We buy equipment for a cooperative of food and household-goods packers, whose staff still stack cartons onto pallets by hand.
We invite designs for a palletizing station: a collaborative robot arm with a vacuum gripper, and the infeed that brings it cartons.

1. Supply 200 stations a year under one framework contract, at no more than €38,000 each.
2. Handle closed cartons of 400 × 300 mm, up to 300 mm high and 30 kg, at six a minute.
3. Serve two pallets of 1,200 × 1,200 × 140 mm, so that one can be changed while the other fills. Carton lids lie between 300 and 2,200 mm above the floor.
4. Place cartons repeatably within ±1 mm, and tip one by up to 15° to enter a tight row.
5. Take cartons from our packing lines, 755 mm above the floor and anywhere across a width of 500 mm. Present them square. The end of the infeed must take a push of 500 N.
6. Stand with both pallets on 3.0 × 4.2 m of floor, and weigh no more than 900 kg.
7. Run from 220 V single phase at no more than 4.5 kW mean, and from air at 0.6 MPa.
8. Work unfenced beside people, to ISO 10218, with safety functions at PL d and drives out of reach to ISO 13857. Nothing may sink when power fails.
9. Offer an ISO 9409-1-80-6-M8 tool face, because some members own other grippers.
10. Work two shifts indoors at 5 to 40 °C, in carton dust. Site fitters must be able to replace a joint's drive with hand tools.
11. The maker should have machining, sheet metal, fabrication, coating and electrical assembly, with regular suppliers of mouldings, forgings, castings, extrusions, gears, springs, circuit boards and heat treatment.

**Design reasoning**

**The far corner of the pallet**

The pallets stand left and right of the arm, with the infeed across one end. This keeps both pallets open to a truck. Each pallet starts 470 mm from the middle line and is about centred on the base axis. The outermost carton then has its middle 1,543 or 1,577 mm from that axis, depending on which way it lies.

The links are 840 and 705 mm, and the last wrist adds 185 mm, which gives 1,730 mm from the shoulder. The carton alone asks 30 × 9.81 × 1.73 = 509 N m there. With the arm and gripper I estimate 1,118 N m at full stretch, still to be tested. Over the pallet the wrist is never more than 1,562 mm out. That takes off at least 30 × 9.81 × 0.168 = 49 N m and leaves 1,069 N m.

**Why the shoulder rises**

A fixed shoulder at the lowered height reaches a radius of only 1,315 mm at a lid height of 2,200 mm. Halfway up the stack, a fixed shoulder would need links of √(1,377² + 950²) = 1,673 mm, 128 mm more than these. It would touch both ends of the stack with the arm straight, and the shoulder drive has no torque to spare for longer links. So the arm stands on a column with 650 mm of travel.

**Six joints, three sizes**

Four driven axes with a levelling linkage would stack cartons, but could not tip one into a row. I use six joints: three to reach, one to keep the wrist level, one to tip and one to turn.

One joint size throughout would save patterns. However, the large gear weighs 9.45 kg and the wrist's 1.54 kg, so three large wrists would add 24 kg at the arm's end. Three sizes it is:

- Base and shoulder: 9.0 N m × 160 × 0.75 = 1,080 N m rated, 1,500 peak.
- Elbow: 550 N m rated. The carton asks 30 × 9.81 × 0.89 = 262 N m, and I estimate 190 more for forearm, wrists and gripper.
- Wrists: 140 N m rated. With the cups down, the carton asks 30 × 9.81 × 0.185 = 54 N m of the first. Tipped 15°, with its middle 573 mm below the wrist's axis, it asks 30 × 9.81 × 0.573 × sin 15° = 44 N m of the second.

Each joint has a hollow strain wave gear, a frameless motor and a spring-applied brake. The shoulder brake holds 10 × 160 = 1,600 N m. I estimate 1,610 N m of tilting on the base bearing at a brake stop, against its 2,500 N m rating. A 19-bit ring on each output resolves 0.02 mm at full reach, so the gear's wind-up can be corrected.

**Shells and links at this volume**

A year needs 400 large, 200 elbow and 600 wrist housings. Billet wastes most of its metal on a hollow T shape. Die casting would need dies for three shapes with crossing hollows. Sand casting in A356 on one core suits both the quantity and the price. It asks for walls of 5 to 7 mm, rounded corners and 2.5 mm of stock in the bores.

The links are 6061 tube with turned ends. The upper arm is welded. At 1,600 N m its seam, Ø136 outside and Ø127 inside, sees 27 MPa. Its fatigue under daily lifts isn't shown and has to be worked out. The forearm is bonded and screwed. Every neck takes a spigot with radial screws and one dowel, under a silicone band.

**Holding the lid**

Two extruded chambers carry 17 bellows cups each, within 260 × 330 mm, so all of them land on a 400 × 300 lid. At 42 N a cup, 34 cups hold 1,428 N against a carton's 294 N. One chamber alone holds 714 N in a straight pull, but the carton's middle then hangs 67 mm to its side. Whether the cups bear that tilt must still be calculated. Each has its own ejector, whose suction valve stays open without current. A valve that needs 24 V to open would end the suction when the power fails.

**A column that cannot sink**

About 180 kg hangs on the lift by estimate, or 1.8 kN. A 32 × 10 ball screw is driven through a 2:1 belt by a 3.2 N m servo motor: 6.4 × 2π / 0.010 = 4.0 kN before losses, against 3.0 kN rated. A belt can break, so a second brake of 6 N m sits on the screw itself, where the load asks 2.9 N m.

Four rail blocks guide the column. A 1,610 N m stop puts 1,610 / 0.15 / 2 = 5.4 kN on each. The mast is a 20 mm plate with two 12 mm ribs, which is lighter than a solid plate of equal stiffness. Its rail seats are milled after welding.

**Squaring cartons without a pusher**

A pneumatic pusher needs its own timing and guard. Instead, 17 rollers skewed by 9° drive each carton against one rail. They move it about 250 mm sideways before the stop, and the rails leave a 300 mm wide carton at most 240 mm. Eight square rollers feed them. Chains link the rollers inside guards and trays.

**Wires inside, hoses outside**

Supply, bus and stop lines pass through the joints' turning tubes. The wrist tube's 13 mm bore cannot take two 10 mm vacuum hoses as well, so these follow the arm in a 28 mm conduit under straps. The loom hangs in a slack loop below the lift plate.

**Building and opening it**

The base and lift come first, then the electrics. The cabinet is lowered over both. The arm is built from the foot upward, with its caps closed last.

Each drive is a cartridge that enters from the output end. To remove one, a fitter first props or slings the arm, so that it can't fall, takes off cap and band, lifts out the board, slackens the output encoder ring's set screw, takes out the neck's radial screws and draws the dowel by its thread. At the base the foot is unbolted instead, and at the last wrist the gripper. The output flange, the lip seal and the gear's screws then come out at the open end. The seal is renewed. The rear door opens freely. The two lift doors open fully only with the near pallet taken away.

**Check against the brief**

1. Volume and price: not costed. Sand castings, tube links, laser-cut sheet and three shared joint sizes serve the aim, but parts, work and scanners must be priced against the €38,000 before release.
2. Carton of 30 kg: to be tested, because over the pallets the shoulder needs an estimated 1,069 of its 1,080 N m. At full stretch the shoulder is over its rating and under its peak. With the cups turned sideways, the carton alone would ask 30 × 9.81 × 0.573 = 169 N m of a wrist rated at 140, so cartons travel cups down. Six a minute: to be tested. The longest swing, about 150°, takes 3.4 s at half speed, but full speed is allowed only at short reach. Out and back leaves 3.2 s of each 10 for all else, so the full cycle needs working out first.
3. Two pallets: met for room, with a 1,200 mm place and a corner stop on each side. Changing one while the other fills waits for the scanners under 8. Lid at 2,200 mm: met, with 1,685 mm of reach. Lid at 300 mm: missed in the outer corners, where the arm reaches 1,505 mm and needs up to 1,577. There the carton must be gripped off its middle. From 365 mm up, a carton lying with its long side away from the cabinet is reached, and one lying the other way from 428. A gripper stem longer by 150 mm, bored wider so that it weighs no more, would reach them all: the second carton then asks links of √(1,377² + 678²) = 1,535 mm at 300, within the 1,545. The reach at 2,200 mm would fall to 1,634 mm, still enough, and tipping would ask 30 × 9.81 × 0.723 × sin 15° = 55 N m of a wrist rated at 140. But from the rest position the cups would then strike the far guide rail when the elbow bends 19° further, and the cabinet's end wall when the first wrist turns 70° inward. A rest position and joint limits that keep the longer gripper clear, and still let it reach the inner cartons, have to be worked out first.
4. ±1 mm: to be tested. Tipping by 15°: met, at 44 of 140 N m.
5. Infeed height: met at 755 mm. Width: met, with 540 mm between rails. Squaring: to be tested. Stop: 500 × 82 / (2 × 30) = 683 N on each M8 bolt, which is low against a proof load of 21 kN in class 8.8; the bent stop is to be tested.
6. Floor: met at 2.70 × 3.72 m, without the cord. Mass: 735 kg by estimate, to be weighed.
7. Power: met at (1.92 + 0.45 + 0.4 + 0.24) / 0.85 = 3.5 kW mean, with the lift at 3.0 kN × 0.15 m/s and losses taken as 15%; at 30% it would be 4.3. Air: met, with a 0.6 MPa regulator and ejectors.
8. Unfenced work to ISO 10218: missed. At half speed a carton 1.54 m out moves at 1.54 × 2.62 / 3.4 = 1.2 m/s, too fast to strike anyone, so scanners must slow the arm when people come near, at a cost in pace and price. Their places, their range and the pace that is left have still to be worked out. All that and PL d are then to be tested. Chains: met, with guard seams of 3 mm, up to 6 at the top, and the chain 11 mm behind. Lift drive: met, shut in the cabinet by sealed doors and the bellows. Gaps beside the skewed rollers: missed, at 11 to 123 mm, so the conveyor must be stopped before anyone clears a carton. Fixed plates must close these gaps to 3 mm. Their shape and their fastening round the three idlers, the idlers' brackets and the chain guard have still to be worked out. No sinking: met for arm and lift, by brakes on every arm joint and on the screw. The hold on a carton is to be tested: without current the ejectors draw on while the air lasts, but how long the cups hold after that isn't known. The longer stem, the scanners and the plates aren't in the model that follows, and hold up its release.
9. Tool face: met, with six M8 on an 80 mm circle, a 50 mm recess and an 8 mm dowel hole.
10. Temperature and dust: to be tested; the joints have lip seals and gaskets. Two shifts: open until the gears' life at their mean torque is worked out. Drive replacement: met with hand tools.
11. Maker: met but for the gaskets, whose die cutting needs one more supplier; every other process used is within that range.

The arm has no mechanical end stops, so its limits rest on the controller. They are a safety function of its PL d monitor, which compares both encoders of each joint and trips the safety relay. Each limit is set inside the joint's free range by the joint's stopping distance, which is still to be measured.

design.py (build123d, millimetres) builds the pieces and their assembly, and ends with product, the parts list, where each made piece names the folder of its shop programs. Its other words: bodies: what moves as one, the first standing still; joins: how the copies of a body hold; joints: a tree, each at 0 in the pose drawn; flexible: thin and springy; couples: gears, screws, belts and cables; cables: drawn only; order: each copy with the way it comes from, and how far; show: about six seconds of the product at work; stands: false if it is held, hung or bolted down; mounted: what a wall, door or bench holds; slings: cloth or cord fast to two bodies; yearly: how many are made in a year; spec: the ratings, loads, sizes and flows of such a product; drives: what moves each axis; tools: tool points with their payload. Part 1 of 7:

FILE: design.py
"""Palletizing station: a six-axis collaborative arm with a suction gripper, on a lifting column in a cabinet, beside a roller conveyor."""

import math
from contextlib import contextmanager
from types import SimpleNamespace as Size

from build123d import *


# Standard fasteners, by thread: pitch, clearance hole, socket head, its key, countersunk head, hexagon across flats, nut height
PITCH = {2.5: 0.45, 3: 0.5, 4: 0.7, 5: 0.8, 6: 1.0, 8: 1.25, 10: 1.5, 12: 1.75, 16: 2.0}
CLEAR = {2.5: 2.9, 3: 3.4, 4: 4.5, 5: 5.5, 6: 6.6, 8: 9.0, 10: 11.0, 12: 13.5}
HEAD = {2.5: 4.5, 3: 5.5, 4: 7.0, 5: 8.5, 6: 10.0, 8: 13.0, 10: 16.0, 12: 18.0}
KEY = {2.5: 2.0, 3: 2.5, 4: 3.0, 5: 4.0, 6: 5.0, 8: 6.0, 10: 8.0, 12: 10.0}
SUNK = 2.24  # ISO 10642 head, in thread diameters
FLATS = {3: 5.5, 4: 7.0, 5: 8.0, 6: 10.0, 8: 13.0, 10: 16.0, 12: 18.0, 16: 24.0}
NUT = {4: 3.2, 5: 4.7, 6: 5.2, 8: 6.8, 12: 10.8, 16: 14.8}
BOLT_HEAD = {6: 4.0, 8: 5.3}
CLINCH_HOLE, CLINCH_BODY = {4: 5.4, 5: 6.4}, {4: 7.9, 5: 8.7}  # self-clinching nuts carry the threads in thin sheet
STUD = Size(d=5, length=12, flange=6.5)  # ISO 13918 weld studs for the earth leads
# Every screw in the arm, the gripper, the lift and the conveyor is set with medium thread lock; those in the arm are class 12.9, the countersunk ones 10.9.
KEY_W, KEY_L, KEY_SUNK = 6, 16, 3.5  # parallel keys
LEAD_IN = 0.6  # chamfer on spigots, seats and bores
PLAY, SPIGOT_PLAY = 0.04, 0.1  # come off the diameter of a pilot, and of a link's spigot
PIN_SLOT = Size(along=1, across=0.1)  # where a pilot or a first dowel locates a piece, the dowel that clocks it has so much room in a slot
EDGE_BREAK = 0.3  # cut and sawn edges are broken by hand, with a flap wheel, before they are bent, welded or coated; they are drawn square
BOND, SLIP = 0.06, 0.02  # glue gap, and the play of an encoder's ring or bearing, on the diameter
UP, DOWN = (Align.CENTER, Align.CENTER, Align.MIN), (Align.CENTER, Align.CENTER, Align.MAX)
ONTO_X, ONTO_Y = Rot(0, 90, 0), Rot(-90, 0, 0)  # turn z onto +x, onto +y
FLIP = Rot(180, 0, 0)

UPPER_ARM, FOREARM = 840, 705  # with the 185 between the last two wrist axes, the span of 1730
PLATE_Z = 1290  # top of the lift plate, lowered
FOOT_H = 133
SWING, LEAN, BEND, ROLL = -10.5, 44, 98.5, 15  # base, shoulder from upright, elbow from straight, tool
ELBOW_LEG = 104  # forearm's axis to the elbow's seam
SEAM = 1.0  # running gap between two housings

# The three joint sizes. z is the joint's axis, toward the cap; the neck points along +x, the ribbed bulge along -x.
# rated: the motor's torque x ratio x 0.75, within the gear's average limit; peak: within the gear's repeated peak. What lies between them speeds the arm up.
# The gears are catalogue sets in cases made to order for these barrels: in the two larger ones the circular spline (170 and 135) is itself the case's wall and pilot.
# The motors have catalogue laminations in stacks cut to order. Full speed needs a weakened field, so the controller allows it at short reach only.
LARGE = Size(
    name="Large", kind="Arm", d=196, out=128, top=124, neck=122, cap=24, edge=16, step=32, ribs=7, cap_screw=(4, 55, 72.5), wall=7, rim=12,
    spigot=170, socket=20, lock=(6, 20, 16), pin=16, skirt=12, plate=12, reach=6, seal=190,
    gear=Size(size=50, ratio=160, flange=188, thick=21, circle=179, count=24, thread=5, screw=30, body=170, length=46,
              out=134, out_circle=110, out_thread=8, out_screw=25, dowel=6, grams=(5800, 2750, 900)),
    motor=Size(d=115, stack=55, ends=6.5, gap=87, bore=72, rim=2.8, slots=24, poles=28, torque=9.0, grams=(1297, 300, 746)),
    cup=Size(d=126, flange=150, circle=138, thread=5, room=10, lead=(9, 11)), hub=(58, 5, 70),
    rated=1080, peak=1500, speed=89)
MID = Size(
    name="Elbow", kind="Elbow", d=166, out=116, top=116, neck=112, cap=26, edge=10, step=35, ribs=7, cap_screw=(4, 43, 63), wall=6, rim=12,
    spigot=144, socket=20, lock=(6, 20, 12), pin=16, skirt=12, plate=12, reach=6, seal=156,
    gear=Size(size=40, ratio=120, flange=153, thick=16, circle=144, count=18, thread=5, screw=25, body=135, length=46,
              out=114, out_circle=94, out_thread=6, out_screw=25, dowel=6, grams=(3500, 1200, 600)),
    motor=Size(d=100, stack=40, ends=6.5, gap=75, bore=62, rim=2.5, slots=24, poles=28, torque=6.2, grams=(752, 220, 430)),
    cup=Size(d=108, flange=128, circle=118, thread=4, room=10, lead=(9, 11)), hub=(53, 5, 55),
    rated=550, peak=800, speed=120)
SMALL = Size(
    name="Wrist", kind="Wrist", d=120, out=101, top=89, neck=84, cap=27, edge=12, step=15, ribs=6, cap_screw=(3, 31, 44.5), wall=5, rim=10,
    spigot=100, socket=17, lock=(5, 16, 8), pin=12, skirt=9, plate=9, reach=5, seal=110,
    gear=Size(size=25, ratio=120, flange=107, thick=10, circle=98, count=12, thread=4, screw=20, body=89, length=40,
              out=76, out_circle=60, out_thread=4, out_screw=16, dowel=4, grams=(1000, 380, 160)),
    motor=Size(d=70, stack=23, ends=5, gap=51, bore=40, rim=2, slots=18, poles=20, torque=1.6, grams=(257, 80, 137)),
    cup=Size(d=75.5, flange=88.5, circle=82, thread=3, room=8, lead=(4.8, 6.5)), hub=(33, 3, 35),
    rated=140, peak=215, speed=180)
# The boards' connectors; length: the socket's, out: what its plug adds. Supply and motor plug in level with the board; the small ones stand upright, 8 high when mated,
# and their leads turn within 23 of the board (wrists: 19), where the caps leave 29 (wrists: 22)
XT60 = Size(poles=2, pitch=7.2, width=15.7, thick=8.4, length=16.4, out=12, hole=2.7, upright=False)
MR60 = Size(poles=3, pitch=6.8, width=21.6, thick=8.6, length=16.4, out=12, hole=2.7, upright=False)
XT30 = Size(poles=2, pitch=5, width=10.2, thick=5.2, length=13.1, out=10, hole=1.9, upright=False)
MR30 = Size(poles=3, pitch=3.5, width=12, thick=5.2, length=13.2, out=9, hole=1.9, upright=False)
# JST PH; an encoder's plug is too wide for the bus sockets, which carry the 48 V stop lines.
SIGNAL_PLUG, ENCODER_PLUG, BRAKE_PLUG = (Size(poles=poles, pitch=2, width=2 * poles + 1.9, thick=4.5, length=6, out=2, hole=0.75, upright=True) for poles in (5, 6, 2))
PLUG_WALL, PLUG_DEPTH = 0.6, 0.6  # a socket's shroud, and the share of its length that the plug enters
# What stands behind the motor; base, shoulder and elbow share it, but for the elbow's weaker brake and its board with the wrists' fuse
LARGE.back = MID.back = Size(name="Arm", shaft=40, flats=37, end=36, bore=28, bearing=52, tube=25, tube_wall=1.5, guide=32, brake=104, brake_h=20, circle=94,
                             thread=4, screw=30, ring=58, board=124, wire=5.5, bus=4, phase=4, amps=32, supply=XT60, phases=MR60, neck_x=18, motor_at=(-41, 17.5))
SMALL.back = Size(name="Wrist", shaft=25, flats=23, end=22, bore=18, bearing=37, tube=15, tube_wall=1, guide=21, brake=70, brake_h=18, circle=62,
                  thread=3, screw=25, ring=36, board=90, wire=3, bus=3, phase=2, amps=10, supply=XT30, phases=MR30, neck_x=11.5, motor_at=(-38, 0))
# The large gear's output bearing has the raceways and rollers of a 120 x 180 x 25 crossed roller bearing, 100 kN static: 100 kN x 75 mm = 7500 N m, and a third of that
# is its rating. The shoulder's brake and the arm's side offset tilt the base's by 1610 N m at most.
MAIN_BEARING = Size(pitch=150, width=25, roller=12)
BULGE, RIB_PITCH, RIB_BALL, RIB_DEPTH = 20, 12, 8, 1.8
BLEND = 4  # between neck and barrel
BAND_T, BAND_W, BAND_STRETCH = 1.5, 18, 0.8  # band over a neck's screws
CAP_WALL, CAP_DRAFT, CAP_LUG, GASKET, GASKET_SET = 4, 1.2, 8, 1.0, 0.85
OUTPUT_SCREWS, HUB_SCREWS, CUP_SCREWS = 12, 6, 6
# Pilots centre a gear's case and its output. Each is clocked by one dowel, which is pressed into the housing or the flange beforehand and slides into a radial slot of the gear.
# The case's screws carry the torque, by friction: 2500, 1500 and 440 N m, at 8 kN an M5 and 5 kN an M4.
GEAR_PIN = 4
# One pull dowel under each band clocks a spigot: it is tight in the socket, free in the spigot's blind hole, and is drawn by its thread. The screws carry the load, by friction:
# at 1600 N m the worst of a large neck's sixteen takes 1.6 kN, and its 9 kN of preload hold 1.8.
NECK_PIN = Size(d=6, tight=0.01, angle=90, play=0.2, thread=4, depth=6)  # DIN 7979
GEAR_SHELF, GEAR_NOSE, PILOT, LIP = 15, 3, 3, 2
CUP_END, CUP_FLANGE, BEARING_W, WAVE_T = 10, 6, 7, 0.8
PILLAR_LOW, PILLAR_HIGH, PILLAR_STUD, ENCODER_PLATE, ENCODER_RING = 12, 15, 7, 3, 7
READER, READER_HOLES, READER_GAP = (10, 24, 8), 17, 0.5
RING_RIM, RING_SCREW, RING_LAND, PLATE_PIN = 2, (3, 4), 0.5, (4, 20)  # an encoder's ring has a hub with a set screw; dowels centre the readers' plate
GUIDE_W, GUIDE_FLANGE, TUBE_STOCK = 4, 1, 1  # flanged ball bearing of the cable tube, and what is turned off the tube's ends
BOARD_T, BOARD_REACH, BOARD_FLAT, BRAKE_SOCKET_X = 1.6, 16, 9, 12
HALF_BRIDGES = {"U": (-35, -20), "V": (-8, -23), "W": (-35, 26)}  # each phase's transistors, on a board 90 across
HEAT_BRIDGE, HEAT_PAD, HEAT_PAD_SET = (18, 6, 24), 5, 3.9  # from the arm's transistors to the cap
HEAT_BOSS, HEAT_SEAT, HEAT_SLOT = (32, 14, 2.5), 0.3, (24.2, 6.2)  # each bridge stands in a slot milled in a boss, its floor so far under the cap's ceiling
CORE_R = 3  # inside corners of the castings
STOCK = 2.5  # left in a casting's bores for machining

for j in (LARGE, MID, SMALL):  # heights along each joint's axis
    j.mouth, j.rim_z, j.face = -j.out + SEAM, j.top - j.cap, -j.out + j.reach
    j.seat = j.face + 4 + j.gear.thread + j.gear.thick
    j.rear = j.seat + j.gear.length
    j.stack = j.rear + 10
    j.bearing = j.stack + j.motor.stack + j.cup.room
    j.brake = j.bearing + CUP_END
    j.encoder = j.brake + j.back.brake_h + PILLAR_LOW
    j.board = j.encoder + ENCODER_PLATE + PILLAR_HIGH
    j.tube_end = j.encoder + ENCODER_PLATE + ENCODER_RING + 3
    j.lead = j.stack + j.motor.stack + j.cup.lead[1] / 2 + 0.3
    j.neck_d = j.d - 1

FOOT_W, FOOT_T, FOOT_HOLES, FOOT_DOWELS = 204, 24, 166, 204
FOOT_DECK, FOOT_WALL, FOOT_DRAFT, FOOT_SLOT = 16, 10, 1.1, 10
SOCKET = Size(z=48, seat=96.5, side=42, flange=3, hole=28, holes=32, barrel=26, length=16)  # the arm's connector, on the foot's far side
BASE_PLUG, LOOM_D = Size(d=34, reach=77, tail=45), 14  # angled; one cable brings power, bus and both stop lines
UPPER_D, FORE_D = 136, 118
TUBE_WALL, WELD_LAP = 5, 12
WELD_SEAT, WELD_BEVEL = 127, 3.5  # the upper arm's seams are 90 degree vees on a turned backing, welded right through, and lie under its straps
FORE_GLUE = 0.6  # on the diameter, for the drawn tube's bore; the ends are bonded in a fixture that holds them by their dowel holes
UPPER_ROOT, UPPER_TIP, FORE_ROOT, FORE_TIP = 213, 97, 142, 4  # length that shows of each link end
FORE_LAP, FORE_SCREW = (60, 85), (5, 12, 6)
UPPER_STRAPS, FORE_STRAPS, STRAP_W, STRAP_T = (330, 636), (300, 558), 30, 1.5  # from the link's first axis
BUCKLE, BUCKLE_BAR, BUCKLE_AT = 16, 2.5, 18  # a steel loop on each strap: its length, its wire, and its middle from the conduit
CONDUIT = 28
TOOL_RING, TOOL_BOSS, TOOL_D = 29, 8, 100
TOOL_CIRCLE, TOOL_RECESS = 80, 50  # ISO 9409-1-80-6-M8

# Gripper
STEM_D, STEM_L, STEM_FLANGE, STEM_STRAPS = 52, 175, 14, (55, 101)
STEM_BORE, STEM_CIRCLE = 24, 38
BRIDGE, BRIDGE_HOLES = (250, 110, 10), 80
CHAMBER, CHAMBER_GAP, END_PLATE = (128, 330, 46), 6, 5
CHAMBER_WALL, CHAMBER_ROOF, CHAMBER_FLOOR = 3, 7, 8  # skin, and its lands for the ports and for the cups
CHAMBER_RIB, CHAMBER_LAND = 12, 16
CHAMBER_PORTS, CHAMBER_PORT_Z, CHAMBER_GROOVE = 90, 17, 31
CUP_PITCH, CUP_ROWS, CUP_SPREAD, CUP_D, CUP_H = 58, 6, 86, 40, 54
G18, G14 = Size(d=9.73, pitch=0.907), Size(d=13.16, pitch=1.337)  # ISO 228 pipe threads
HOSE_PORT, GAUGE_PORT, HOSE_D = (25, -105), (-20, -132), 10

# Base and lift
DECK_Z, DECK_T, DECK_X, DECK_W = 120, 15, (-590, 1000), 580
BEAM, BEAM_Y, CROSS_X = (80, 60, 4), 150, (-520, 80, 930)
LEVEL_X, LEVEL_Y = (-512, 950), 250  # beyond the pallet guides' flanges
ANCHOR_AT = 0.75  # a foot's anchor hole from its stem, in pad diameters: clear of deck and leg
GUIDE_X, GUIDE_T, GUIDE_DROP = (-660, 680), 5, 85
GUIDE_NOTCH, GUIDE_LAP, GUIDE_SCREW_IN = (180, 115), 45, 35  # the flange is cut back round the conveyor's tie and the foot's anchor; lap and screws from the deck's edge
# A pallet stands about centred on the base axis, where the arm reaches both outer corners of the bottom layer.
PALLET_STOP = Size(x=-580, drop=10, side=70, wall=7, length=200)  # an angle welded square onto each guide: the corner into which a pallet is pushed
SENSOR_X, SENSOR_DROP = PALLET_STOP.x + 20, 50  # it sees the corner block only when the pallet is in that corner
GUIDE_Y = 470  # the pallets' edge: the wrist clears the doors as it sets down the inner row
DECK_HOLE, EARTH_AT = (520, 0), ((760, -110), (700, -40), (-505, 228))  # earth studs: for the cord, the mounting panel and the conveyor
STROKE, OVERTRAVEL = 650, 8  # the switches act halfway between the end of the stroke and the buffers
SOLE_X, SOLE_W, SOLE_T, WASHER = (-250, 420), 320, 20, (13, 24, 2.5)
SOLE_SCREWS = [(x, side * 140) for x in (-220, 100, 250, 390) for side in (-1, 1)]
SOLE_WINDOW = ((-200, 48), (-45, 45))  # the belt comes off its pulleys here
MAST_W, MAST_T, MAST_Z = 280, 20, (245, 1210)
RAIL_PAD, RAIL_SEAT, RIB_T, RIB_Y, RIB_FOOT, RIB_HEAD = 3, 32, 12, 60, 250, 50
# Plate, ribs and foot are welded, milled, and then screwed onto the sole plate. With its seats up the weldment stands 282 high, and nothing rises above the plate.
MAST_FOOT = Size(width=224, thick=20, land=12, screws=(20, 90, 160, 230), screw_y=92)  # land and screws from the ribs' ends
RAIL_Y, RAIL_L, RAIL_PITCH, RAIL_HOLES = 105, 940, 60, 16
RAIL, BLOCK, BLOCK_HOLES, BLOCK_THREAD = (23, 22), (48, 84, 40), 35, 8  # size 25 profile rail
COLUMN, COLUMN_WALL, COLUMN_Z = 140, 6, 270
NUT_PLATE, COLUMN_HEAD = 20, (220, 20)
CARRIAGE, BLOCK_Z, BLOCK_SEAT, BLOCK_PAD = (270, 240, 25), (45, 195), 50, 6
# The near rail and its blocks are pushed against the inner wall of their grooves and screwed down; the far ones are set to them. The screws are class 12.9 and hold
# the side load by friction: 1610 N m puts 5.4 kN on a block, and its four M6 hold 8.
SEAT_ROOM = 1  # at the outer wall
RAIL_SEATS = {RAIL_Y + SEAT_ROOM / 2: RAIL[0] + SEAT_ROOM, -RAIL_Y: RAIL_SEAT}
BLOCK_SEATS = {-RAIL_Y - SEAT_ROOM / 2: BLOCK[0] + SEAT_ROOM, RAIL_Y: BLOCK_SEAT}
MAST_X = COLUMN / 2 + CARRIAGE[2] - BLOCK_PAD + BLOCK[2]
RIB_X, RIB_Z = MAST_X + MAST_T - RAIL_PAD, DECK_Z + SOLE_T + MAST_FOOT.thick  # the ribs' lower front corner
SCREW_D, SCREW_LEAD, SCREW_Z, SCREW_L = 32, 10, 232, 800
SCREW_BRAKE = Size(d=104, height=22, coil=14, disc=4, bore=47, circle=92, seat=23, flats=20, hub=(11, 22.5), lead=(-62, 82))  # holds the column without the belt
JOURNAL = 25  # M25 x 1.5 at its end: the lock nut's core, 23.38 at least, passes over the brake's seat
SHIM = 1  # under the drive's posts and the nut's flange; peeled until the screw runs parallel to the rails
BALL_NUT = Size(d=50, length=90, flange=80, thick=12, circle=65)
DRIVE_PLATE, DRIVE_X, DRIVE_Z, DRIVE_POSTS = (290, 200, 12), -75, 195, (260, 170)
SUPPORT = Size(side=80, height=25, pilot=63, holes=60)
BELT_CENTRES, BELT_W, BELT_Z, PULLEYS, BELT_PITCH = 158.85, 15, 152, (48, 24), 5  # HTD 5M, 100 teeth
PULLEY_HUB, PULLEY_SCREW = 20, 13.5  # the hub's end and its set screw, from the belt's middle
SERVO = Size(side=80, length=190, pilot=70, circle=90, shaft=19, shaft_l=35)
MOTOR_SLIDE, SLIDE_SCREWS, SLIDE_TRAVEL = (110, 136, 8), (60, 112), (-2, 6)  # the motor slides to fit and to tension the belt
MOTOR_Z, JACK, JACK_X, JACK_L = 177, (16, 40, 28), -87, 35  # a jack screw sets the tension, and keeps the slide from creeping back
BELT_SENSOR = (-80, 29, 10)  # over the belt's edge, and how far
LIMIT_Z = (COLUMN_Z - OVERTRAVEL / 2, COLUMN_Z + CARRIAGE[1] + STROKE + OVERTRAVEL / 2)
SENSOR, SENSOR_GAP = Size(d=12, pitch=1, thread=55, length=65), 2.5  # M12 x 1 barrels; the gap is set by their thread
STOP_BLOCK = (53, 60, 30)
BUFFER_POST = 40  # short buffers on posts give less than the 6 that the bellows has left there
UPPER_BUFFER, LOWER_BUFFER = (15, MAST_Z[1] - STOP_BLOCK[2] - LIMIT_Z[1] - OVERTRAVEL / 2), (25, COLUMN_Z - DRIVE_Z - DRIVE_PLATE[2] - BUFFER_POST - OVERTRAVEL)
REGULATOR, REGULATOR_AT = Size(side=54, ears=80, back=2), (90, 400)  # on the near rib, from its lower front corner
# Lift plate, bellows and junction box
LIFT_PLATE_X, LIFT_PLATE_W, LIFT_PLATE_T = (-268, 166), 296, 8
BELLOWS_DEPTH, BELLOWS_FOLDS, BELLOWS_FRAME = 28, 16, 4  # 40 closed and 896 laid flat, for 46 to 712 between the buffers
BOX_X, BOX_W, BOX_H, BOX_LID = (-262, -106), 210, 62, 2
BOX_WALL, BOX_PORT, EXHAUST = 4, 7, Size(slot=(5, 26), pitch=11, count=5, first=36, z=40)
LOOP_AT, LOOP_HOLE, LOOP_CLEAR, CONDUIT_X, CONDUIT_HOLE, EJECTOR, EJECTOR_Y = (-185, 35), 36, 40, -225, 34, (120, 66, 50), -54
LOOP_ROOM, GLAND_Z, GLAND_HOLE = 15, 36, 22.3  # the loop's cables lie within this radius; a gland in the box's far side grips the arm's
GLAND_X = LOOP_AT[0] + LOOP_ROOM - LOOM_D / 2

# Cabinet
SHEET = 2
CABINET_X, CABINET_W, CABINET_TOP = (-580, 990), 410, 1220
PARTITION_X, TOP_SEAM, SLOPE_X, SLOPE = 593, 300, 770, 24
LEDGE = 38  # the walls' inward flanges
DOOR_Z, DOOR_R, DOOR_DEPTH, DOOR_GAP, DOOR_LAP = (130, 1147), 25, 20, 3, 32
DOOR_W, SMALL_DOOR_W, SMALL_DOOR_TOP, END_PANEL_W = 535, 320, 235, 366
HINGE_LAP, REAR_LAP, SEAL = 50, 55, (12, 21)  # wall behind a door's hinged side and the rear door's top, and the seal that the cams press on it
KEEP, KEEP_X, KEEP_GAP = 30, 70, 2  # a tab under the doorway's top keeps a shut door from lifting off its pins
DOORS = (Size(name="left door", edge=-535, way=1, ajar=22), Size(name="right door", edge=580, way=-1, ajar=4), Size(name="rear door", edge=640, way=1, ajar=11))
PIVOT, HINGE_Z, LUG_T, PIN = (7, 13), 350, 6, 4  # from the door's edge and from the wall
LOCK_IN, LOCK_Z, LOCK_PLATE, PULL, PULL_Z = 62, 375, 42, (38, 100), 0
VENT, VENT_AT, VENT_CUT = 152, (147, 372), 125
PANEL_SCREWS = (310, 900)
LAMP_X, LAMP_Y, LAMP_HOLES = 655, 145, 62
LAMP_LEAD, LAMP_RECESS = 10, 4
SCREEN, SCREEN_Y, STOP_Y, RESET_Y = (146, 200), 70, -135, -72
BACK_Z = Size(switch=980, vent=430, mains=230, air=300)
RELEASE_Y, GUARD_Y = -80, -140  # the brakes' release button, and the socket for a scanner or light curtain
BOARD_X, BOARD_Y, BOARD_W, BOARD_H, DIN_Z = 792, 132, 340, 930, (660, 800)  # mounting panel
STAY = Size(width=220, height=30, z=1030, screws=180)  # ties the panel's top to the far wall
DIN_L, UNIT_EAR = 320, 16  # the units are screwed on from the front, by their ears
TRAY_X, TRAY_Y, TRAY_Z, LOOM_BRACKET = (-330, 380), 148, (1080, 1140), (60, 4, 1036)  # they carry the loom along the far wall to its loop
DOOR_STUD, WALL_STUD = (60, 400), 12  # earth studs, from a door's hinged edge and below its middle
# Bought units on the mounting panel: place, width, height, depth
UNITS = {"Arm supply": ((-70, 200), 178, 280, 84), "Shunt regulator": ((100, 200), 70, 200, 50), "Lift servo drive": ((-125, 470), 55, 170, 150),
         "Robot controller": ((45, 470), 210, 150, 60)}
DIN_UNITS = {"Circuit breaker": ([(-135, 0)], 36, 85, 70), "Mains filter": ([(-90, 0)], 45, 90, 70), "Control supply": ([(-30, 0)], 63, 125, 113),
             "Contactor": ([(32, 0), (80, 0)], 45, 80, 90), "Safety relay": ([(120, 0)], 22.5, 99, 114), "Arm fuse": ([(146, 0)], 27, 90, 75),
             "Terminal row": ([(-52, 1)], 200, 50, 47), "Branch breakers": ([(78, 1)], 54, 85, 70), "Conveyor contactor": ([(118, 1), (140, 1)], 18, 85, 65)}

# Conveyor; it runs along y toward the end stop
WEB_X, CHANNEL_Z, CHANNEL_T, CHANNEL_FLANGE, CHANNEL_LIP = (-1480, -812), (625, 765), 3, 40, 24  # WEB_X: inner faces of the sides
CHANNEL_MID, LIP_BOLTS = sum(CHANNEL_Z) / 2, 108  # plates and brackets are bolted onto the two lips, so far apart
SECTIONS = ((-1065, 840), (-2050, -1067))
ROLLER_Z, ROLLER_D, ROLLER_L, ROLLER_CAP = 730, 50, WEB_X[1] - WEB_X[0], 22
LINK = 9.525  # 06B chain on 17 teeth
TEETH, SPROCKET_TIP, SPROCKET_X, SPROCKET_HEAD = 17, 28, (12, 28), 42
SKEW = math.degrees(math.atan2(SPROCKET_X[1] - SPROCKET_X[0], 10.5 * LINK))  # each chain runs from one roller's inner sprocket to the next one's outer
# Skewed rollers drive a carton against one rail; square ones feed them. way: from the motor's end on; links: between two rollers
ZONES = (Size(name="aligner", skew=SKEW, first=612, count=17, links=10.5, way=1, hanger="Aligner hanger", bolts=(48, 76)),
         Size(name="infeed", skew=0, first=-1126, count=8, links=12.5, way=-1, hanger="Infeed hanger", bolts=(-55, 55)))
IDLER_L = {"Long": 300, "Short": 90}
IDLERS = (("Long", 1, 722), ("Short", 0, -978), ("Long", 0, -1050))  # they fill the wedges beside the skewed rollers: length, web, place
BRACKET, BRACKET_R, BRACKET_TOP, BRACKET_DROP, BRACKET_SCREW, WEDGE = (30, 8), 12, 14, 100, 70, (9, 18)
MOTOR_DROP, HANGER_T, HANGER_Z, GEARMOTOR = 20.5, 8, (658, 680), Size(side=104, length=200, holes=85, shaft=18, shaft_l=38, lead=140)
HANGER_TRAVEL = 6  # the hangers slide up and down to tension the motors' chains
HANGER_W, HANGER_RELIEF = 124, 6  # the aligner's, and the slot under its bent tab
GUARD_FACE, GUARD_LOW, ROLLER_GAP = 54, 712, 2.5
CHAIN_TRAY = Size(floor=693, back=720, screws=712.5, end=680, slot=(19, 43.5), slot_l=68)  # closes the chains' room from below, and round the rollers
# A cover and its hanger box in each motor's chain up to the tray. The seams are 3 wide, the top one 6 with the hanger right down, and the chain runs 11 behind them (ISO 13857).
COVER_W, COVER_LOW, COVER_POSTS, COVER_POST = 82, HANGER_T + 3, (-45, 110), 35
COVER_Y = (-58, CHAIN_TRAY.floor - HANGER_TRAVEL / 2 - ROLLER_Z + MOTOR_DROP * LINK)
STOP_BUTTON_Y, STOP_BUTTON_Z = (690, -1900), 685  # emergency stops in the near side
POST_Y, POST_OUT, POST_D, POST_Z = (400, -550, -1345), 83, 25, (600, 878)
POST_PLATE, HOLDER, HOLDER_FORK, HOLDER_BOLTS = (50, 134, 5), (60, 36, 64), (24, 12, 7), 44
HOLDER_REACH = POST_OUT - CHANNEL_FLANGE - POST_PLATE[2]
ROD_D, ROD_L, ROD_Z = 12, 225, 863
RAIL_BACK = (-1436, -848)  # backs of the two guide rails
GUIDE_RAIL_Y, GUIDE_RAIL_H, GUIDE_RAIL_T, RAIL_CAP = (-2000, 570), 46, 24, 10
RAIL_CAP_SCREW = Pos(-7, 0)
STOP_FACE, STOP_X, STOP_Z, STOP_DEPTH = 765, (-1585, -707), (762, 850), 70
LEG_Y, LEG, LEG_FOOT, LEG_PLATE, LEG_IN = (760, -1066, -1790), 50, 60, 8, 22
LEG_WALL, BRACE_WALL = 2.5, 2
TIE_X, TIE_Y, TIE = (-815, -540), (-250, 250), (60, 8)
EYE_Y, EYE_Z = (525, -1225), 790  # light barriers under the guide rails: a carton at the stop, and one waiting
EYE, REFLECTOR = (28, 40, 20), (50, 40, 8)
EYE_BRACKET = Size(width=50, thick=3, bolts=30, screws=18)

# Wiring
EARTH = "#9db82a plastic"
RED, BLUE, GREEN, ORANGE, SLATE, DARK, HOSE = "#b02018 plastic", "#2a62c4 plastic", "#2c8a3c plastic", "#d9731c plastic", "grey plastic", "black rubber", "#d8d6b4 plastic"
FLEX = 3.1  # bend radius of a cable, in diameters
CORRIDOR_Y, LOOP_TOP, LOOP_X = 172, 1090, -400  # the loom runs along the far wall, and hangs from there to the lift plate
PLUG = Size(d=56, length=150, at=(1130, -260))


# ---------------------------------------------------------------- sketches and features that many pieces share


def polar(radius, angle, z=0.0):
    return (radius * math.cos(math.radians(angle)), radius * math.sin(math.radians(angle)), z)


def ring_of(circle, count, z=0.0, start=0.0):
    """Places evenly spaced on a bolt circle."""
    return [Pos(polar(circle / 2, start + 360 * k / count, z)) for k in range(count)]


def spokes(radius, count, z, start=0.0):
    """Places round an axis whose own z points outward."""
    return [Rot(0, 0, start + 360 * k / count) * Pos(radius, 0, z) * ONTO_X for k in range(count)]


def corners(dx, dy, z=0.0):
    return [Pos(sx * dx / 2, sy * dy / 2, z) for sx in (-1, 1) for sy in (-1, 1)]


def outline(points, plane=Plane.XY):
    """A closed sketch. A corner's third number rounds it, or chamfers it if negative."""
    with BuildSketch(plane) as sketch:
        with BuildLine():
            Polyline(*[p[:2] for p in points], close=True)
        make_face()
        for u, v, size in (p for p in points if len(p) == 3):
            corner = sketch.vertices().sort_by_distance((u, v, 0))[0]
            fillet(corner, size) if size > 0 else chamfer(corner, -size)
    return sketch.sketch


def turned(points):
    """The half section of a round piece, as (diameter, z) corners."""
    return outline([(p[0] / 2, *p[1:]) for p in points], Plane.XZ)


def sleeve(inner, outer, low, high, edge=0.0):
    """The half section of a plain ring."""
    broken = (-edge,) if edge else ()
    return turned([(inner, low), (outer, low, *broken), (outer, high, *broken), (inner, high)])


def loop_round(first, second, apart):
    """The outline that a belt, chain or strap takes round two wheels, the second at +x."""
    turn = math.degrees(math.acos((first - second) / apart))
    near, far = polar(first, turn)[:2], (apart + polar(second, turn)[0], polar(second, turn)[1])
    with BuildSketch() as loop:
        with BuildLine():
            ThreePointArc(near, (-first, 0), (near[0], -near[1]))
            Line((near[0], -near[1]), (far[0], -far[1]))
            ThreePointArc((far[0], -far[1]), (apart + second, 0), far)
            Line(far, near)
        make_face()
    return loop.sketch


def bored(places, diameter, depth):
    """Plain holes, each down its place's z."""
    with Locations(*places):
        Cylinder(diameter / 2, depth, align=DOWN, mode=Mode.SUBTRACT)


def pierced(places, diameter, reach):
    """Holes that run both ways from their places, for curved and thin walls."""
    with Locations(*places):
        Cylinder(diameter / 2, 2 * reach, mode=Mode.SUBTRACT)


def tapped(places, thread, depth):
    """Blind threads, with the tap drill three pitches deeper."""
    bored(places, thread, depth)
    bored(places, round(thread - PITCH[thread] + 0.01, 1), depth + 3 * PITCH[thread])


def countersunk(places, thread, depth):
    """Clearance holes for ISO 10642 heads, whose tops lie at the places."""
    bored(places, CLEAR[thread], depth)
    with Locations(*[place * Pos(0, 0, 1) for place in places]):
        Cone(thread / 2, SUNK * thread / 2 + 1, (SUNK - 1) * thread / 2 + 1, align=DOWN, mode=Mode.SUBTRACT)


def threads(places, thread, depth, male=False, pitch=None):
    """The threads of a bought part, each down its place's z."""
    return [{"male": male, "d": thread, "pitch": pitch or PITCH[thread], "from": spot(place), "to": spot(place, 0, 0, -depth)} for place in places]


def spot(frame, x=0.0, y=0.0, z=0.0):
    return [round(v, 4) for v in (frame * Pos(x, y, z)).position]


def heading(frame, x=0.0, y=0.0, z=1.0):
    return [round(v, 6) for v in ((frame * Pos(x, y, z)).position - frame.position).normalized()]


# ---------------------------------------------------------------- standard fasteners


def key_socket(across, depth, z):
    with BuildSketch(Plane.XY.offset(z)) as socket:
        RegularPolygon(across / 2, 6, major_radius=False)
    extrude(socket.sketch, -depth, mode=Mode.SUBTRACT)


def make_cap_screw(thread, length):
    with BuildPart() as screw:
        revolve(turned([(0, -length), (thread, -length, -0.1 * thread), (thread, 0), (HEAD[thread], 0), (HEAD[thread], thread), (0, thread)]), Axis.Z)
        key_socket(KEY[thread], 0.55 * thread, thread)
    return screw.part


def make_countersunk_screw(thread, length):
    with BuildPart() as screw:
        revolve(turned([(0, -length), (thread, -length, -0.1 * thread), (thread, -(SUNK - 1) * thread / 2), (SUNK * thread, 0), (0, 0)]), Axis.Z)
        key_socket(0.8 * KEY[thread], 0.44 * thread, 0)
    return screw.part


def make_hexagon_bolt(thread, length):
    with BuildPart() as bolt:
        with BuildSketch():
            RegularPolygon(FLATS[thread] / 2, 6, major_radius=False)
        extrude(amount=BOLT_HEAD[thread])
        Cylinder(thread / 2, length, align=DOWN)
    return bolt.part


def make_nut(thread):
    with BuildPart() as nut:
        with BuildSketch():
            RegularPolygon(FLATS[thread] / 2, 6, major_radius=False)
            Circle(thread / 2, mode=Mode.SUBTRACT)
        extrude(amount=NUT[thread])
    return nut.part


def make_thin_nut():
    """ISO 4035 M12 x 1, for the sensors."""
    with BuildPart() as nut:
        with BuildSketch():
            RegularPolygon(FLATS[12] / 2, 6, major_radius=False)
            Circle(6, mode=Mode.SUBTRACT)
        extrude(amount=6)
    return nut.part


def make_clinch_nut(thread):
    with BuildPart() as nut:
        revolve(turned([(thread, -0.9), (CLINCH_HOLE[thread], -0.9), (CLINCH_HOLE[thread], 0), (CLINCH_BODY[thread], 0), (CLINCH_BODY[thread], 2), (thread, 2)]), Axis.Z)
    return nut.part


def make_flange_bolt():
    """DIN 6921 M6 x 12."""
    with BuildPart() as bolt:
        add(make_hexagon_bolt(6, 12))
        extrude(bolt.faces().sort_by(Axis.Z)[-1], 2.6)
        revolve(turned([(0, 0), (14.2, 0), (14.2, 1.1), (9, 2.2), (0, 2.2)]), Axis.Z)
    return bolt.part


def make_earth_stud():
    with BuildPart() as stud:
        revolve(turned([(0, 0), (STUD.flange, 0), (STUD.flange, 1), (STUD.d, 1), (STUD.d, STUD.length, -0.5), (0, STUD.length)]), Axis.Z)
    return stud.part


def make_dowel(diameter, length):
    with BuildPart() as dowel:
        Cylinder(diameter / 2, length, align=UP)
        chamfer(dowel.edges().filter_by(GeomType.CIRCLE), 0.1 * diameter)
    return dowel.part


def make_pull_dowel(length):
    with BuildPart() as dowel:
        add(make_dowel(NECK_PIN.d + NECK_PIN.tight, length))
        tapped([Pos(0, 0, length)], NECK_PIN.thread, NECK_PIN.depth)
    return dowel.part


def make_set_screw(thread, length):
    with BuildPart() as screw:
        revolve(turned([(0, -length), (thread, -length, -0.1 * thread), (thread, 0), (0, 0)]), Axis.Z)
        key_socket(thread / 2, thread / 2, 0)
    return screw.part


def key_shape(shaft, z):
    """A DIN 6885 parallel key on the +x side of a shaft, with its middle at z."""
    with BuildSketch(Plane.YZ.offset(shaft / 2 - KEY_SUNK)) as key:
        with Locations((0, z)):
            SlotOverall(KEY_L, KEY_W, rotation=90)
    return key.sketch


def make_parallel_key():
    with BuildPart() as key:
        extrude(key_shape(0, 0), KEY_W)
    return key.part


def keyed_bore(bore, z, reach):
    """A hub's keyway, and at +y the thread of its set screw."""
    with Locations((bore / 2, 0, 0)):
        Box(2 * (KEY_W - KEY_SUNK + 0.3), KEY_W + 0.03, 100, mode=Mode.SUBTRACT)
    bored([Pos(0, reach, z) * ONTO_Y], 6, reach)


def make_pillar(thread, length, stud):
    """Male-female hexagon standoff."""
    with BuildPart() as pillar:
        with BuildSketch():
            RegularPolygon(FLATS[thread] / 2, 6, major_radius=False)
        extrude(amount=length)
        Cylinder(thread / 2, stud, align=DOWN)
        bored([Pos(0, 0, length)], thread, stud + 1)
    return pillar.part


def make_ring(inner, outer, height):
    """A plain bought ring: bearing race, washer, seal or spacer."""
    with BuildPart() as ring:
        revolve(sleeve(inner, outer, 0, height), Axis.Z)
        chamfer(ring.edges().filter_by(GeomType.CIRCLE), min(0.3, height / 4))
    return ring.part


def make_bush(bore, hole, length, barb=True, flange=2.0):
    """Lines a hole in a wall of this length; its flange lies on z = 0, and its barb catches behind the wall."""
    end = [(bore, -length - 1.5), (hole - 0.4, -length - 1.5), (hole + 1.2, -length), (hole, -length)] if barb else [(bore, -length), (hole, -length, -0.3)]
    with BuildPart() as bush:
        revolve(turned([*end, (hole, 0), (hole + 5, 0), (hole + 5, flange, 0.4 * flange), (bore, flange, 0.4 * flange)]), Axis.Z)
    return bush.part


# ---------------------------------------------------------------- joint housings and caps


def oval(diameter, z, reach=BULGE):
    """The section of a barrel with its bulge."""
    with BuildSketch(Plane.XY.offset(z)) as section:
        with Locations((-reach / 2, 0)):
            SlotCenterToCenter(reach, diameter)
    return section.sketch


def cap_holes(j, z):
    thread, across, along = j.cap_screw
    return [Pos(x, y, z) for x in (along, -BULGE - along) for y in (-across, across)]


def rib_places(j):
    """Centres of the round grooves between the cooling ribs."""
    turn = math.degrees(RIB_PITCH / (j.d / 2))
    return [Pos(-BULGE, 0) * Pos(polar(j.d / 2 + RIB_BALL / 2 - RIB_DEPTH, 180 + turn * (k - (j.ribs - 1) / 2))) for k in range(j.ribs)]


def lock_places(j):
    """Heads of the radial screws of a socket whose end face is z = 0."""
    thread, length, count = j.lock
    return spokes(j.neck_d / 2 - BAND_T - 0.4, count, -BAND_W / 2, 180 / count)


def neck_pin(j):
    """Outer end of its radial dowel."""
    return spokes(j.neck_d / 2 - BAND_T - 0.4, 1, -BAND_W / 2, NECK_PIN.angle)[0]


def spigot_holes(j, face=Location()):
    """The threads and the dowel's hole of a spigot that enters a socket whose end face lies there."""
    middle = Pos(0, 0, 2 - (j.d - j.spigot + j.skirt) / 2)
    pierced([face * place * middle for place in lock_places(j)], j.lock[0], j.skirt / 2 + 2)
    hole, depth = NECK_PIN.d + NECK_PIN.play, j.pin + NECK_PIN.play
    bored([face * neck_pin(j)], hole, depth)
    with Locations(face * neck_pin(j) * Pos(0, 0, -depth)):  # the drill's point
        Cone(0, hole / 2, 0.3 * hole, align=DOWN, mode=Mode.SUBTRACT)


def gear_screws(j, z=0.0):
    return ring_of(j.gear.circle, j.gear.count, z, 180 / j.gear.count)


def gear_pin(j, z=0.0):
    """The dowel that clocks the gear in its housing."""
    return Pos(j.gear.circle / 2, 0, z)


def pin_slot(place, diameter, depth):
    """A dowel's slot, which points at the joint's axis and rises from its place."""
    with BuildSketch(Plane.XY.offset(place.position.Z)) as slot:
        with Locations((place.position.X, place.position.Y)):
            SlotOverall(diameter + PIN_SLOT.along, diameter + PIN_SLOT.across, rotation=math.degrees(math.atan2(place.position.Y, place.position.X)))
    extrude(slot.sketch, depth, mode=Mode.SUBTRACT)


def machine_socket(j, face):
    """The bore, band seat, screw and dowel holes by which a neck takes a spigot."""
    revolve(face * turned([(0, -j.socket), (j.spigot, -j.socket), (j.spigot, -LEAD_IN), (j.spigot + 2 * LEAD_IN, 0), (0, 0)]), Axis(spot(face), heading(face)), mode=Mode.SUBTRACT)
    revolve(face * sleeve(j.neck_d - 2 * BAND_T, j.d + 2, -BAND_W, 0), Axis(spot(face), heading(face)), mode=Mode.SUBTRACT)
    countersunk([face * place for place in lock_places(j)], j.lock[0], (j.d - j.spigot) / 2 + 1)
    bored([face * neck_pin(j) * Pos(0, 0, 1)], NECK_PIN.d, (j.d - j.spigot) / 2 + 1)


def neck_room(j, end, past):
    """Half section of a neck's core, which narrows to carry the socket."""
    ledge = j.spigot - 12
    return turned([(0, 0), (j.neck_d - 2 * j.wall, 0), (j.neck_d - 2 * j.wall, end - j.socket - 14, CORE_R), (ledge, end - j.socket - 6),
                   (ledge, end - j.socket + STOCK), (j.spigot - 2 * STOCK, end - j.socket + 2 * STOCK), (j.spigot - 2 * STOCK, end + past), (0, end + past)])


def housing_skin(j, stock=0.0):
    """Barrel, bulge and neck, solid."""
    with BuildPart() as skin:
        extrude(oval(j.d, j.mouth - stock), j.rim_z - j.mouth + 2 * stock)
        step, wide = j.step - j.out, j.d + 2 * BULGE + 10
        revolve(turned([(j.d, j.mouth - 20), (wide, j.mouth - 20), (wide, step + 7), (j.d, step)]), Axis.Z, mode=Mode.SUBTRACT)
        with Locations(ONTO_X):
            Cylinder(j.neck_d / 2, j.neck + stock, align=UP)
        fillet([edge for edge in skin.edges(Select.NEW) if edge.geom_type == GeomType.BSPLINE], BLEND)
    return skin.part


def housing_room(j, past=1.0):
    """The core: the room for the drive, open at the mouth, the rim and the neck."""
    shelf, under_rim, inside = j.seat + GEAR_SHELF, j.rim_z - 13, j.d - 2 * j.wall
    with BuildPart() as neck:
        revolve(ONTO_X * neck_room(j, j.neck, past), Axis.X)
        with Locations((0, 0, (shelf + 5 + under_rim - 1) / 2)):
            Box(4 * j.d, 2 * j.d, under_rim - 1 - shelf - 5, mode=Mode.INTERSECT)
        with Locations((j.neck - j.socket - 6, 0, 0)):
            with Locations(ONTO_X):
                Cylinder(j.spigot / 2 - 6, j.socket + 6 + past, align=UP)
        with Locations(Pos(j.neck - j.socket + 2 * STOCK, 0, 0) * ONTO_X):
            Cylinder(j.spigot / 2 - STOCK, j.socket - 2 * STOCK + past, align=UP)
    with BuildPart() as room:
        extrude(oval(inside, shelf), under_rim - shelf)
        fillet(room.edges().group_by(Axis.Z)[-1], CORE_R)
        step = max(j.step - j.out + j.wall + 2, shelf + 6)
        revolve(turned([(j.gear.body - 20, shelf - 1), (j.d + 60, shelf - 1), (j.d + 60, step + 12), (inside, step), (inside - 8, shelf + 1), (j.gear.body - 20, shelf)]), Axis.Z, mode=Mode.SUBTRACT)
        extrude(oval(j.d - 2 * j.rim, under_rim - 1), 14 + past)
        mouth, pilot = j.gear.flange - 2 * STOCK, j.gear.body - 2 * STOCK
        revolve(turned([(0, j.mouth - past), (mouth, j.mouth - past), (mouth, j.seat - STOCK, CORE_R), (pilot, j.seat - STOCK), (pilot, shelf + 4), (0, shelf + 4)]), Axis.Z)
        add(neck.part)
    return room.part


def make_housing(j):
    with BuildPart() as housing:
        add(housing_skin(j))
        add(housing_room(j), mode=Mode.SUBTRACT)
        seal = j.mouth + j.reach
        revolve(turned([(0, j.mouth), (j.seal + 2 * LEAD_IN, j.mouth), (j.seal, j.mouth + LEAD_IN), (j.seal, seal), (j.gear.flange + 1, seal), (j.gear.flange + 1, j.seat),
                        (j.gear.body + 2 * LEAD_IN, j.seat), (j.gear.body, j.seat + LEAD_IN), (j.gear.body, j.seat + GEAR_SHELF + 2), (0, j.seat + GEAR_SHELF + 2)]),
                Axis.Z, mode=Mode.SUBTRACT)  # seats of the seal and the gear
        tapped([place * FLIP for place in gear_screws(j, j.seat)], j.gear.thread, j.gear.screw - j.gear.thick + 1.5)
        bored([gear_pin(j, j.seat) * FLIP], GEAR_PIN, 1.5 * GEAR_PIN)
        machine_socket(j, Pos(j.neck, 0, 0) * ONTO_X)
        tapped(cap_holes(j, j.rim_z), j.cap_screw[0], 8.5)
        pierced(rib_places(j), RIB_BALL, j.d)
    return housing.part


def cap_skin(j, stock=0.0):
    """The cap's drafted outside; its rim is z = 0."""
    with BuildPart() as skin:
        extrude(oval(j.d + 2 * math.tan(math.radians(CAP_DRAFT)) * stock, -stock), j.cap - GASKET_SET + stock, taper=CAP_DRAFT)
        fillet(skin.edges().group_by(Axis.Z)[-1], j.edge)
    return skin.part


def cap_hollow(j, stock=0.0):
    """The core, which leaves a lug for each screw and a boss for each heat bridge."""
    height, lean, lug = j.cap - GASKET_SET, math.tan(math.radians(CAP_DRAFT)), HEAD[j.cap_screw[0]] / 2 + 3
    with BuildPart() as hollow:
        extrude(oval(j.d - 2 * CAP_WALL + 2 * lean * stock, -stock), height - CAP_WALL + stock, taper=CAP_DRAFT)
        fillet(hollow.edges().group_by(Axis.Z)[-1], j.edge - CAP_WALL)
        with Locations(*cap_holes(j, -stock - 1)):
            Cone(lug - lean * stock, lug + 2 * lean * height, height + stock, align=UP, mode=Mode.SUBTRACT)
        if heat_places(j):
            with BuildSketch(Plane.XY.offset(height - CAP_WALL)):
                with Locations(*heat_places(j)):
                    SlotOverall(*HEAT_BOSS[:2])
            extrude(amount=-HEAT_BOSS[2], taper=10, mode=Mode.SUBTRACT)
    return hollow.part


def heat_places(j):
    """The wrists' transistors lose half a watt each, and need no bridge."""
    return [] if j is SMALL else [Pos(cell) for cell in half_bridges(j.back).values()]


def heat_seat(j):
    return j.cap - GASKET_SET - CAP_WALL - HEAT_SEAT


def make_cap(j):
    thread = j.cap_screw[0]
    with BuildPart() as cap:
        add(cap_skin(j))
        add(cap_hollow(j), mode=Mode.SUBTRACT)
        bored(cap_holes(j, j.cap), HEAD[thread] + 1, j.cap - CAP_LUG)
        bored(cap_holes(j, j.cap), CLEAR[thread], j.cap)
        pierced(rib_places(j), RIB_BALL, j.d)
        if heat_places(j):
            with BuildSketch(Plane.XY.offset(heat_seat(j))):
                with Locations(*heat_places(j)):
                    SlotOverall(*HEAT_SLOT)
            extrude(amount=-HEAT_BOSS[2], mode=Mode.SUBTRACT)
    return cap.part


def make_cap_gasket(j):
    with BuildPart() as gasket:
        extrude(oval(j.d - 1, 0), GASKET)
        extrude(oval(j.d - 2 * j.rim, 0), GASKET, mode=Mode.SUBTRACT)
        pierced(cap_holes(j, 0), j.cap_screw[0] + 0.3, 2)
        pierced(rib_places(j), RIB_BALL, 2)
    return gasket.part


def make_band(j):
    """Smaller than its seat, so that it grips."""
    with BuildPart() as band:
        revolve(sleeve(j.neck_d - 2 * BAND_T - BAND_STRETCH, j.neck_d - BAND_STRETCH, 0, BAND_W - 0.3), Axis.Z)
    return band.part


# ---------------------------------------------------------------- inside a joint


def gear_face(j, outer):
    """Corners of the face that seats on a gear's output: the tube's seat, the pilot and the seal's land."""
    tube = j.back.tube
    return [(tube - 2 * j.back.tube_wall, 3 - j.plate), (tube + BOND, 3 - j.plate), (tube + BOND, 0, -LEAD_IN), (j.gear.out, 0), (j.gear.out, LIP, -LEAD_IN), (outer, LIP, -LEAD_IN)]


def output_holes(j, z=0.0):
    return ring_of(j.gear.out_circle, OUTPUT_SCREWS, z)


def output_dowel(j, z=0.0):
    return Pos(polar(j.gear.out_circle / 2, 15, z))


def make_output_flange(j):
    end, skirt = -j.reach - j.socket, j.spigot - 2 * j.skirt
    with BuildPart() as flange:
        revolve(turned([*gear_face(j, j.spigot - SPIGOT_PLAY), (j.spigot - SPIGOT_PLAY, end, -LEAD_IN), (skirt, end), (skirt, -j.plate), (j.back.tube - 2 * j.back.tube_wall, -j.plate, -1)]), Axis.Z)
        bored(output_holes(j), CLEAR[j.gear.out_thread], j.plate)
        bored([output_dowel(j)], j.gear.dowel, j.plate)
        spigot_holes(j, Pos(0, 0, -j.reach))
    return flange.part

def make_cable_tube(j):
    """Its ends are turned: one for the output flange, the other for its bearing and the output's encoder ring."""
    b, zero = j.back, j.face + 3 - j.plate
    bore, stock, seat, end = b.tube - 2 * b.tube_wall, b.tube + TUBE_STOCK, j.encoder - 1 - zero, j.tube_end - zero
    with BuildPart() as tube:
        revolve(turned([(bore, 0), (b.tube, 0, -0.3), (b.tube, j.plate), (stock, j.plate + 1), (stock, seat - 1), (b.tube - SLIP, seat), (b.tube - SLIP, end, -0.3), (bore, end)]), Axis.Z)
    return tube.part


def make_tube_grommet(b):
    bore = b.tube - 2 * b.tube_wall
    with BuildPart() as grommet:
        revolve(turned([(bore - 2, -5), (bore - 0.4, -5), (bore + 0.5, -3.5), (bore, -3), (bore, 0), (b.tube, 0), (b.tube, 2, 0.8), (bore - 2, 2, 0.8)]), Axis.Z)
    return grommet.part


def raceway(j, gap):
    """Corners of the parting between a gear's inner and outer race, from the output's face inward. The large one's rollers are drawn as a ridge on the inner race."""
    g, m = j.gear, MAIN_BEARING
    if j is not LARGE:
        return [(g.out + gap, GEAR_NOSE), (g.out + gap, j.seat - j.face + 1.7 + max(gap, 0) / 2)]
    middle, half = GEAR_NOSE + m.width / 2, m.roller / math.sqrt(2)
    return [(m.pitch + gap, GEAR_NOSE), (m.pitch + gap, middle - half), (m.pitch + 2 * half + gap, middle), (m.pitch + gap, middle + half), (m.pitch + gap, GEAR_NOSE + m.width + max(gap, 0) / 2)]


def make_gear_case(j):
    """Hollow strain wave unit: the outer race in its flange, and behind that the circular spline. Its seat is z = 0; the motor's pilot is a narrow rim, clear of the end turns."""
    g, front, rim = j.gear, j.face - j.seat + GEAR_NOSE, j.motor.d - 4
    collar, race = g.circle - HEAD[g.thread] - 2, [(d, z + j.face - j.seat) for d, z in reversed(raceway(j, 0.6))]
    face = [(g.flange, front, -LEAD_IN)] if j is LARGE else [(collar, front, -LEAD_IN), (collar, -g.thick), (g.flange, -g.thick, -LEAD_IN)]
    with BuildPart() as case:
        revolve(turned([*face, (g.flange, 0, -LEAD_IN), (g.body - PLAY, 0),
                        (g.body - PLAY, g.length, -LEAD_IN), (j.motor.d, g.length), (j.motor.d, g.length + PILOT, -LEAD_IN), (rim, g.length + PILOT),
                        (rim, g.length), (j.motor.bore + 0.6, g.length), (j.motor.bore + 0.6, g.length - 14), (g.out * 0.93 + 0.6, g.length - 14),
                        (g.out * 0.93 + 0.6, race[0][1]), *race]), Axis.Z)
        if j is LARGE:  # its outer race is the whole flange, so the screws' heads lie in pockets
            with BuildSketch(Plane.XY.offset(front)):
                with PolarLocations((g.circle + HEAD[g.thread]) / 2, g.count, 180 / g.count):
                    SlotCenterToCenter(HEAD[g.thread], HEAD[g.thread] + 1.5)
            extrude(amount=-front - g.thick, mode=Mode.SUBTRACT)
        bored(gear_screws(j), CLEAR[g.thread], g.thick)
        pin_slot(gear_pin(j, -g.thick), GEAR_PIN, g.thick)
        bored(ring_of(j.cup.circle, CUP_SCREWS, g.length), j.cup.thread, 12)
    return case.part


def make_gear_output(j):
    """The inner race with the flexspline's cup. Its face is z = 0."""
    g, track, cup = j.gear, raceway(j, -PLAY), j.rear - j.face - 14.3
    race, outside = track[-1][1], [(g.out - PLAY, GEAR_NOSE), *track] if j is LARGE else track[1:]
    with BuildPart() as output:
        revolve(turned([(j.back.bore, 0), (g.out - PLAY, 0, -LEAD_IN), *outside, (g.out * 0.93, race), (g.out * 0.93, cup), (g.out * 0.93 - 3, cup),
                        (g.out * 0.93 - 3, race), (j.back.bore, race)]), Axis.Z)
        bored([FLIP * place for place in output_holes(j)], g.out_thread, g.out_screw - j.plate + 2)
        pin_slot(output_dowel(j), g.dowel, 1.5 * g.dowel + 1)
    return output.part


def make_wave_generator(j):
    """The hollow input with its elliptical cam, drawn round. Its rear face is z = 0."""
    cam, back = j.gear.out * 0.93 - 3.6, -18.3
    with BuildPart() as generator:
        revolve(turned([(j.back.bore, j.seat - j.rear - 1.7), (j.back.shaft, j.seat - j.rear - 1.7), (j.back.shaft, back - 14), (cam, back - 14), (cam, back), (j.motor.bore, back),
                        (j.motor.bore, 0), (j.back.end, 0, -LEAD_IN), (j.back.end, -PILOT - 0.5), (j.back.bore, -PILOT - 0.5)]), Axis.Z)
        bored(ring_of(j.hub[0], HUB_SCREWS), j.hub[1], 10)
    return generator.part


def hub_length(j):
    return j.motor.stack + 8


def make_rotor_shaft(j, stock=0.0):
    """Its flange seats on the wave generator at z = 0. stock: left on the bearing's k5 seat for grinding."""
    b, m, zero, seat = j.back, j.motor, j.rear + 4, j.back.shaft + 0.01 + stock
    bearing, ring, end = j.bearing - zero, j.encoder - 3 - ENCODER_RING - zero, j.encoder - 3 - zero
    with BuildPart() as shaft:
        revolve(turned([(b.bore, -PILOT), (b.end - PLAY, -PILOT, -0.4), (b.end - PLAY, 0), (m.bore + 5, 0), (m.bore + 5, 4), (m.bore - BOND, 4), (m.bore - BOND, hub_length(j), -0.4),
                        (b.shaft + 2.2, hub_length(j)), (b.shaft + 2.2, bearing), (seat, bearing), (seat, bearing + BEARING_W + 1),
                        (b.shaft - 0.2, bearing + BEARING_W + 2), (b.shaft - 0.2, ring), (b.end - SLIP, ring), (b.end - SLIP, end, -0.4), (b.bore, end)]), Axis.Z)
        bored(ring_of(j.hub[0], HUB_SCREWS, hub_length(j)), CLEAR[j.hub[1]], hub_length(j))
        with Locations(*[(0, side * (b.flats / 2 + 5), j.brake + 2 - zero) for side in (-1, 1)]):  # flats for the brake's disc
            Box(b.shaft, 10, ring - (j.brake + 2 - zero), align=UP, mode=Mode.SUBTRACT)
    return shaft.part


def make_stator(m):
    with BuildPart() as stator:
        revolve(sleeve(m.gap, m.d, 0, m.stack), Axis.Z)
        with PolarLocations(m.gap / 2, m.slots):
            Box(2.4, 1.2, m.stack, align=UP, mode=Mode.SUBTRACT)
    return stator.part


def make_windings(m):
    with BuildPart() as windings:
        for low in (-m.ends, m.stack):
            revolve(sleeve(m.gap + 2.6, m.d - 2 * m.rim - 2, low, low + m.ends, 0.25 * m.ends), Axis.Z)
    return windings.part


def make_rotor(m):
    with BuildPart() as rotor:
        revolve(sleeve(m.bore, m.gap - 1.2, -2, m.stack + 2), Axis.Z)
        chamfer(rotor.edges().filter_by(GeomType.CIRCLE), 0.4)
        with Locations((0, 0, m.stack / 2)):
            with PolarLocations(m.gap / 2 - 0.6, m.poles):
                Box(4, 0.5, m.stack + 4, mode=Mode.SUBTRACT)  # between the magnets
    return rotor.part


def make_motor_cup(j):
    """Holds the stator and the rear bearing, and centres the brake in its lip. Its flange seats on the gear at z = 0."""
    b, m, c = j.back, j.motor, j.cup
    shoulder, floor, end = j.stack + m.stack - j.rear, j.bearing - j.rear, j.brake - j.rear
    with BuildPart() as cup:
        revolve(turned([(m.d + BOND, 0, -LEAD_IN), (c.flange, 0), (c.flange, CUP_FLANGE), (c.d, CUP_FLANGE), (c.d, end + LIP, -0.4), (b.brake, end + LIP, -0.4), (b.brake, end), (b.bearing - 5, end),
                        (b.bearing - 5, floor + BEARING_W + WAVE_T), (b.bearing + 0.01, floor + BEARING_W + WAVE_T), (b.bearing + 0.01, floor, -LEAD_IN),
                        (m.d - 2 * m.rim, floor), (m.d - 2 * m.rim, shoulder), (m.d + BOND, shoulder)]), Axis.Z)
        bored(ring_of(c.circle, CUP_SCREWS, CUP_FLANGE), CLEAR[c.thread], CUP_FLANGE)
        pierced(ring_of(b.circle, 3, end - CUP_END / 2), b.thread, CUP_END / 2)
        bored([Pos(0, 0, -j.rear) * lead_hole(j)], c.lead[1], (c.d - m.d) / 2 + m.rim + 1)
    return cup.part


def lead_hole(j):
    """Where the motor's leads leave its cup."""
    return Rot(0, 0, 180) * Pos(j.cup.d / 2, 0, j.lead) * ONTO_X


def make_lead_bush(j):
    return make_bush(j.cup.lead[0], j.cup.lead[1] - BOND, (j.cup.d - j.motor.d) / 2 + j.motor.rim, barb=False, flange=1.0)
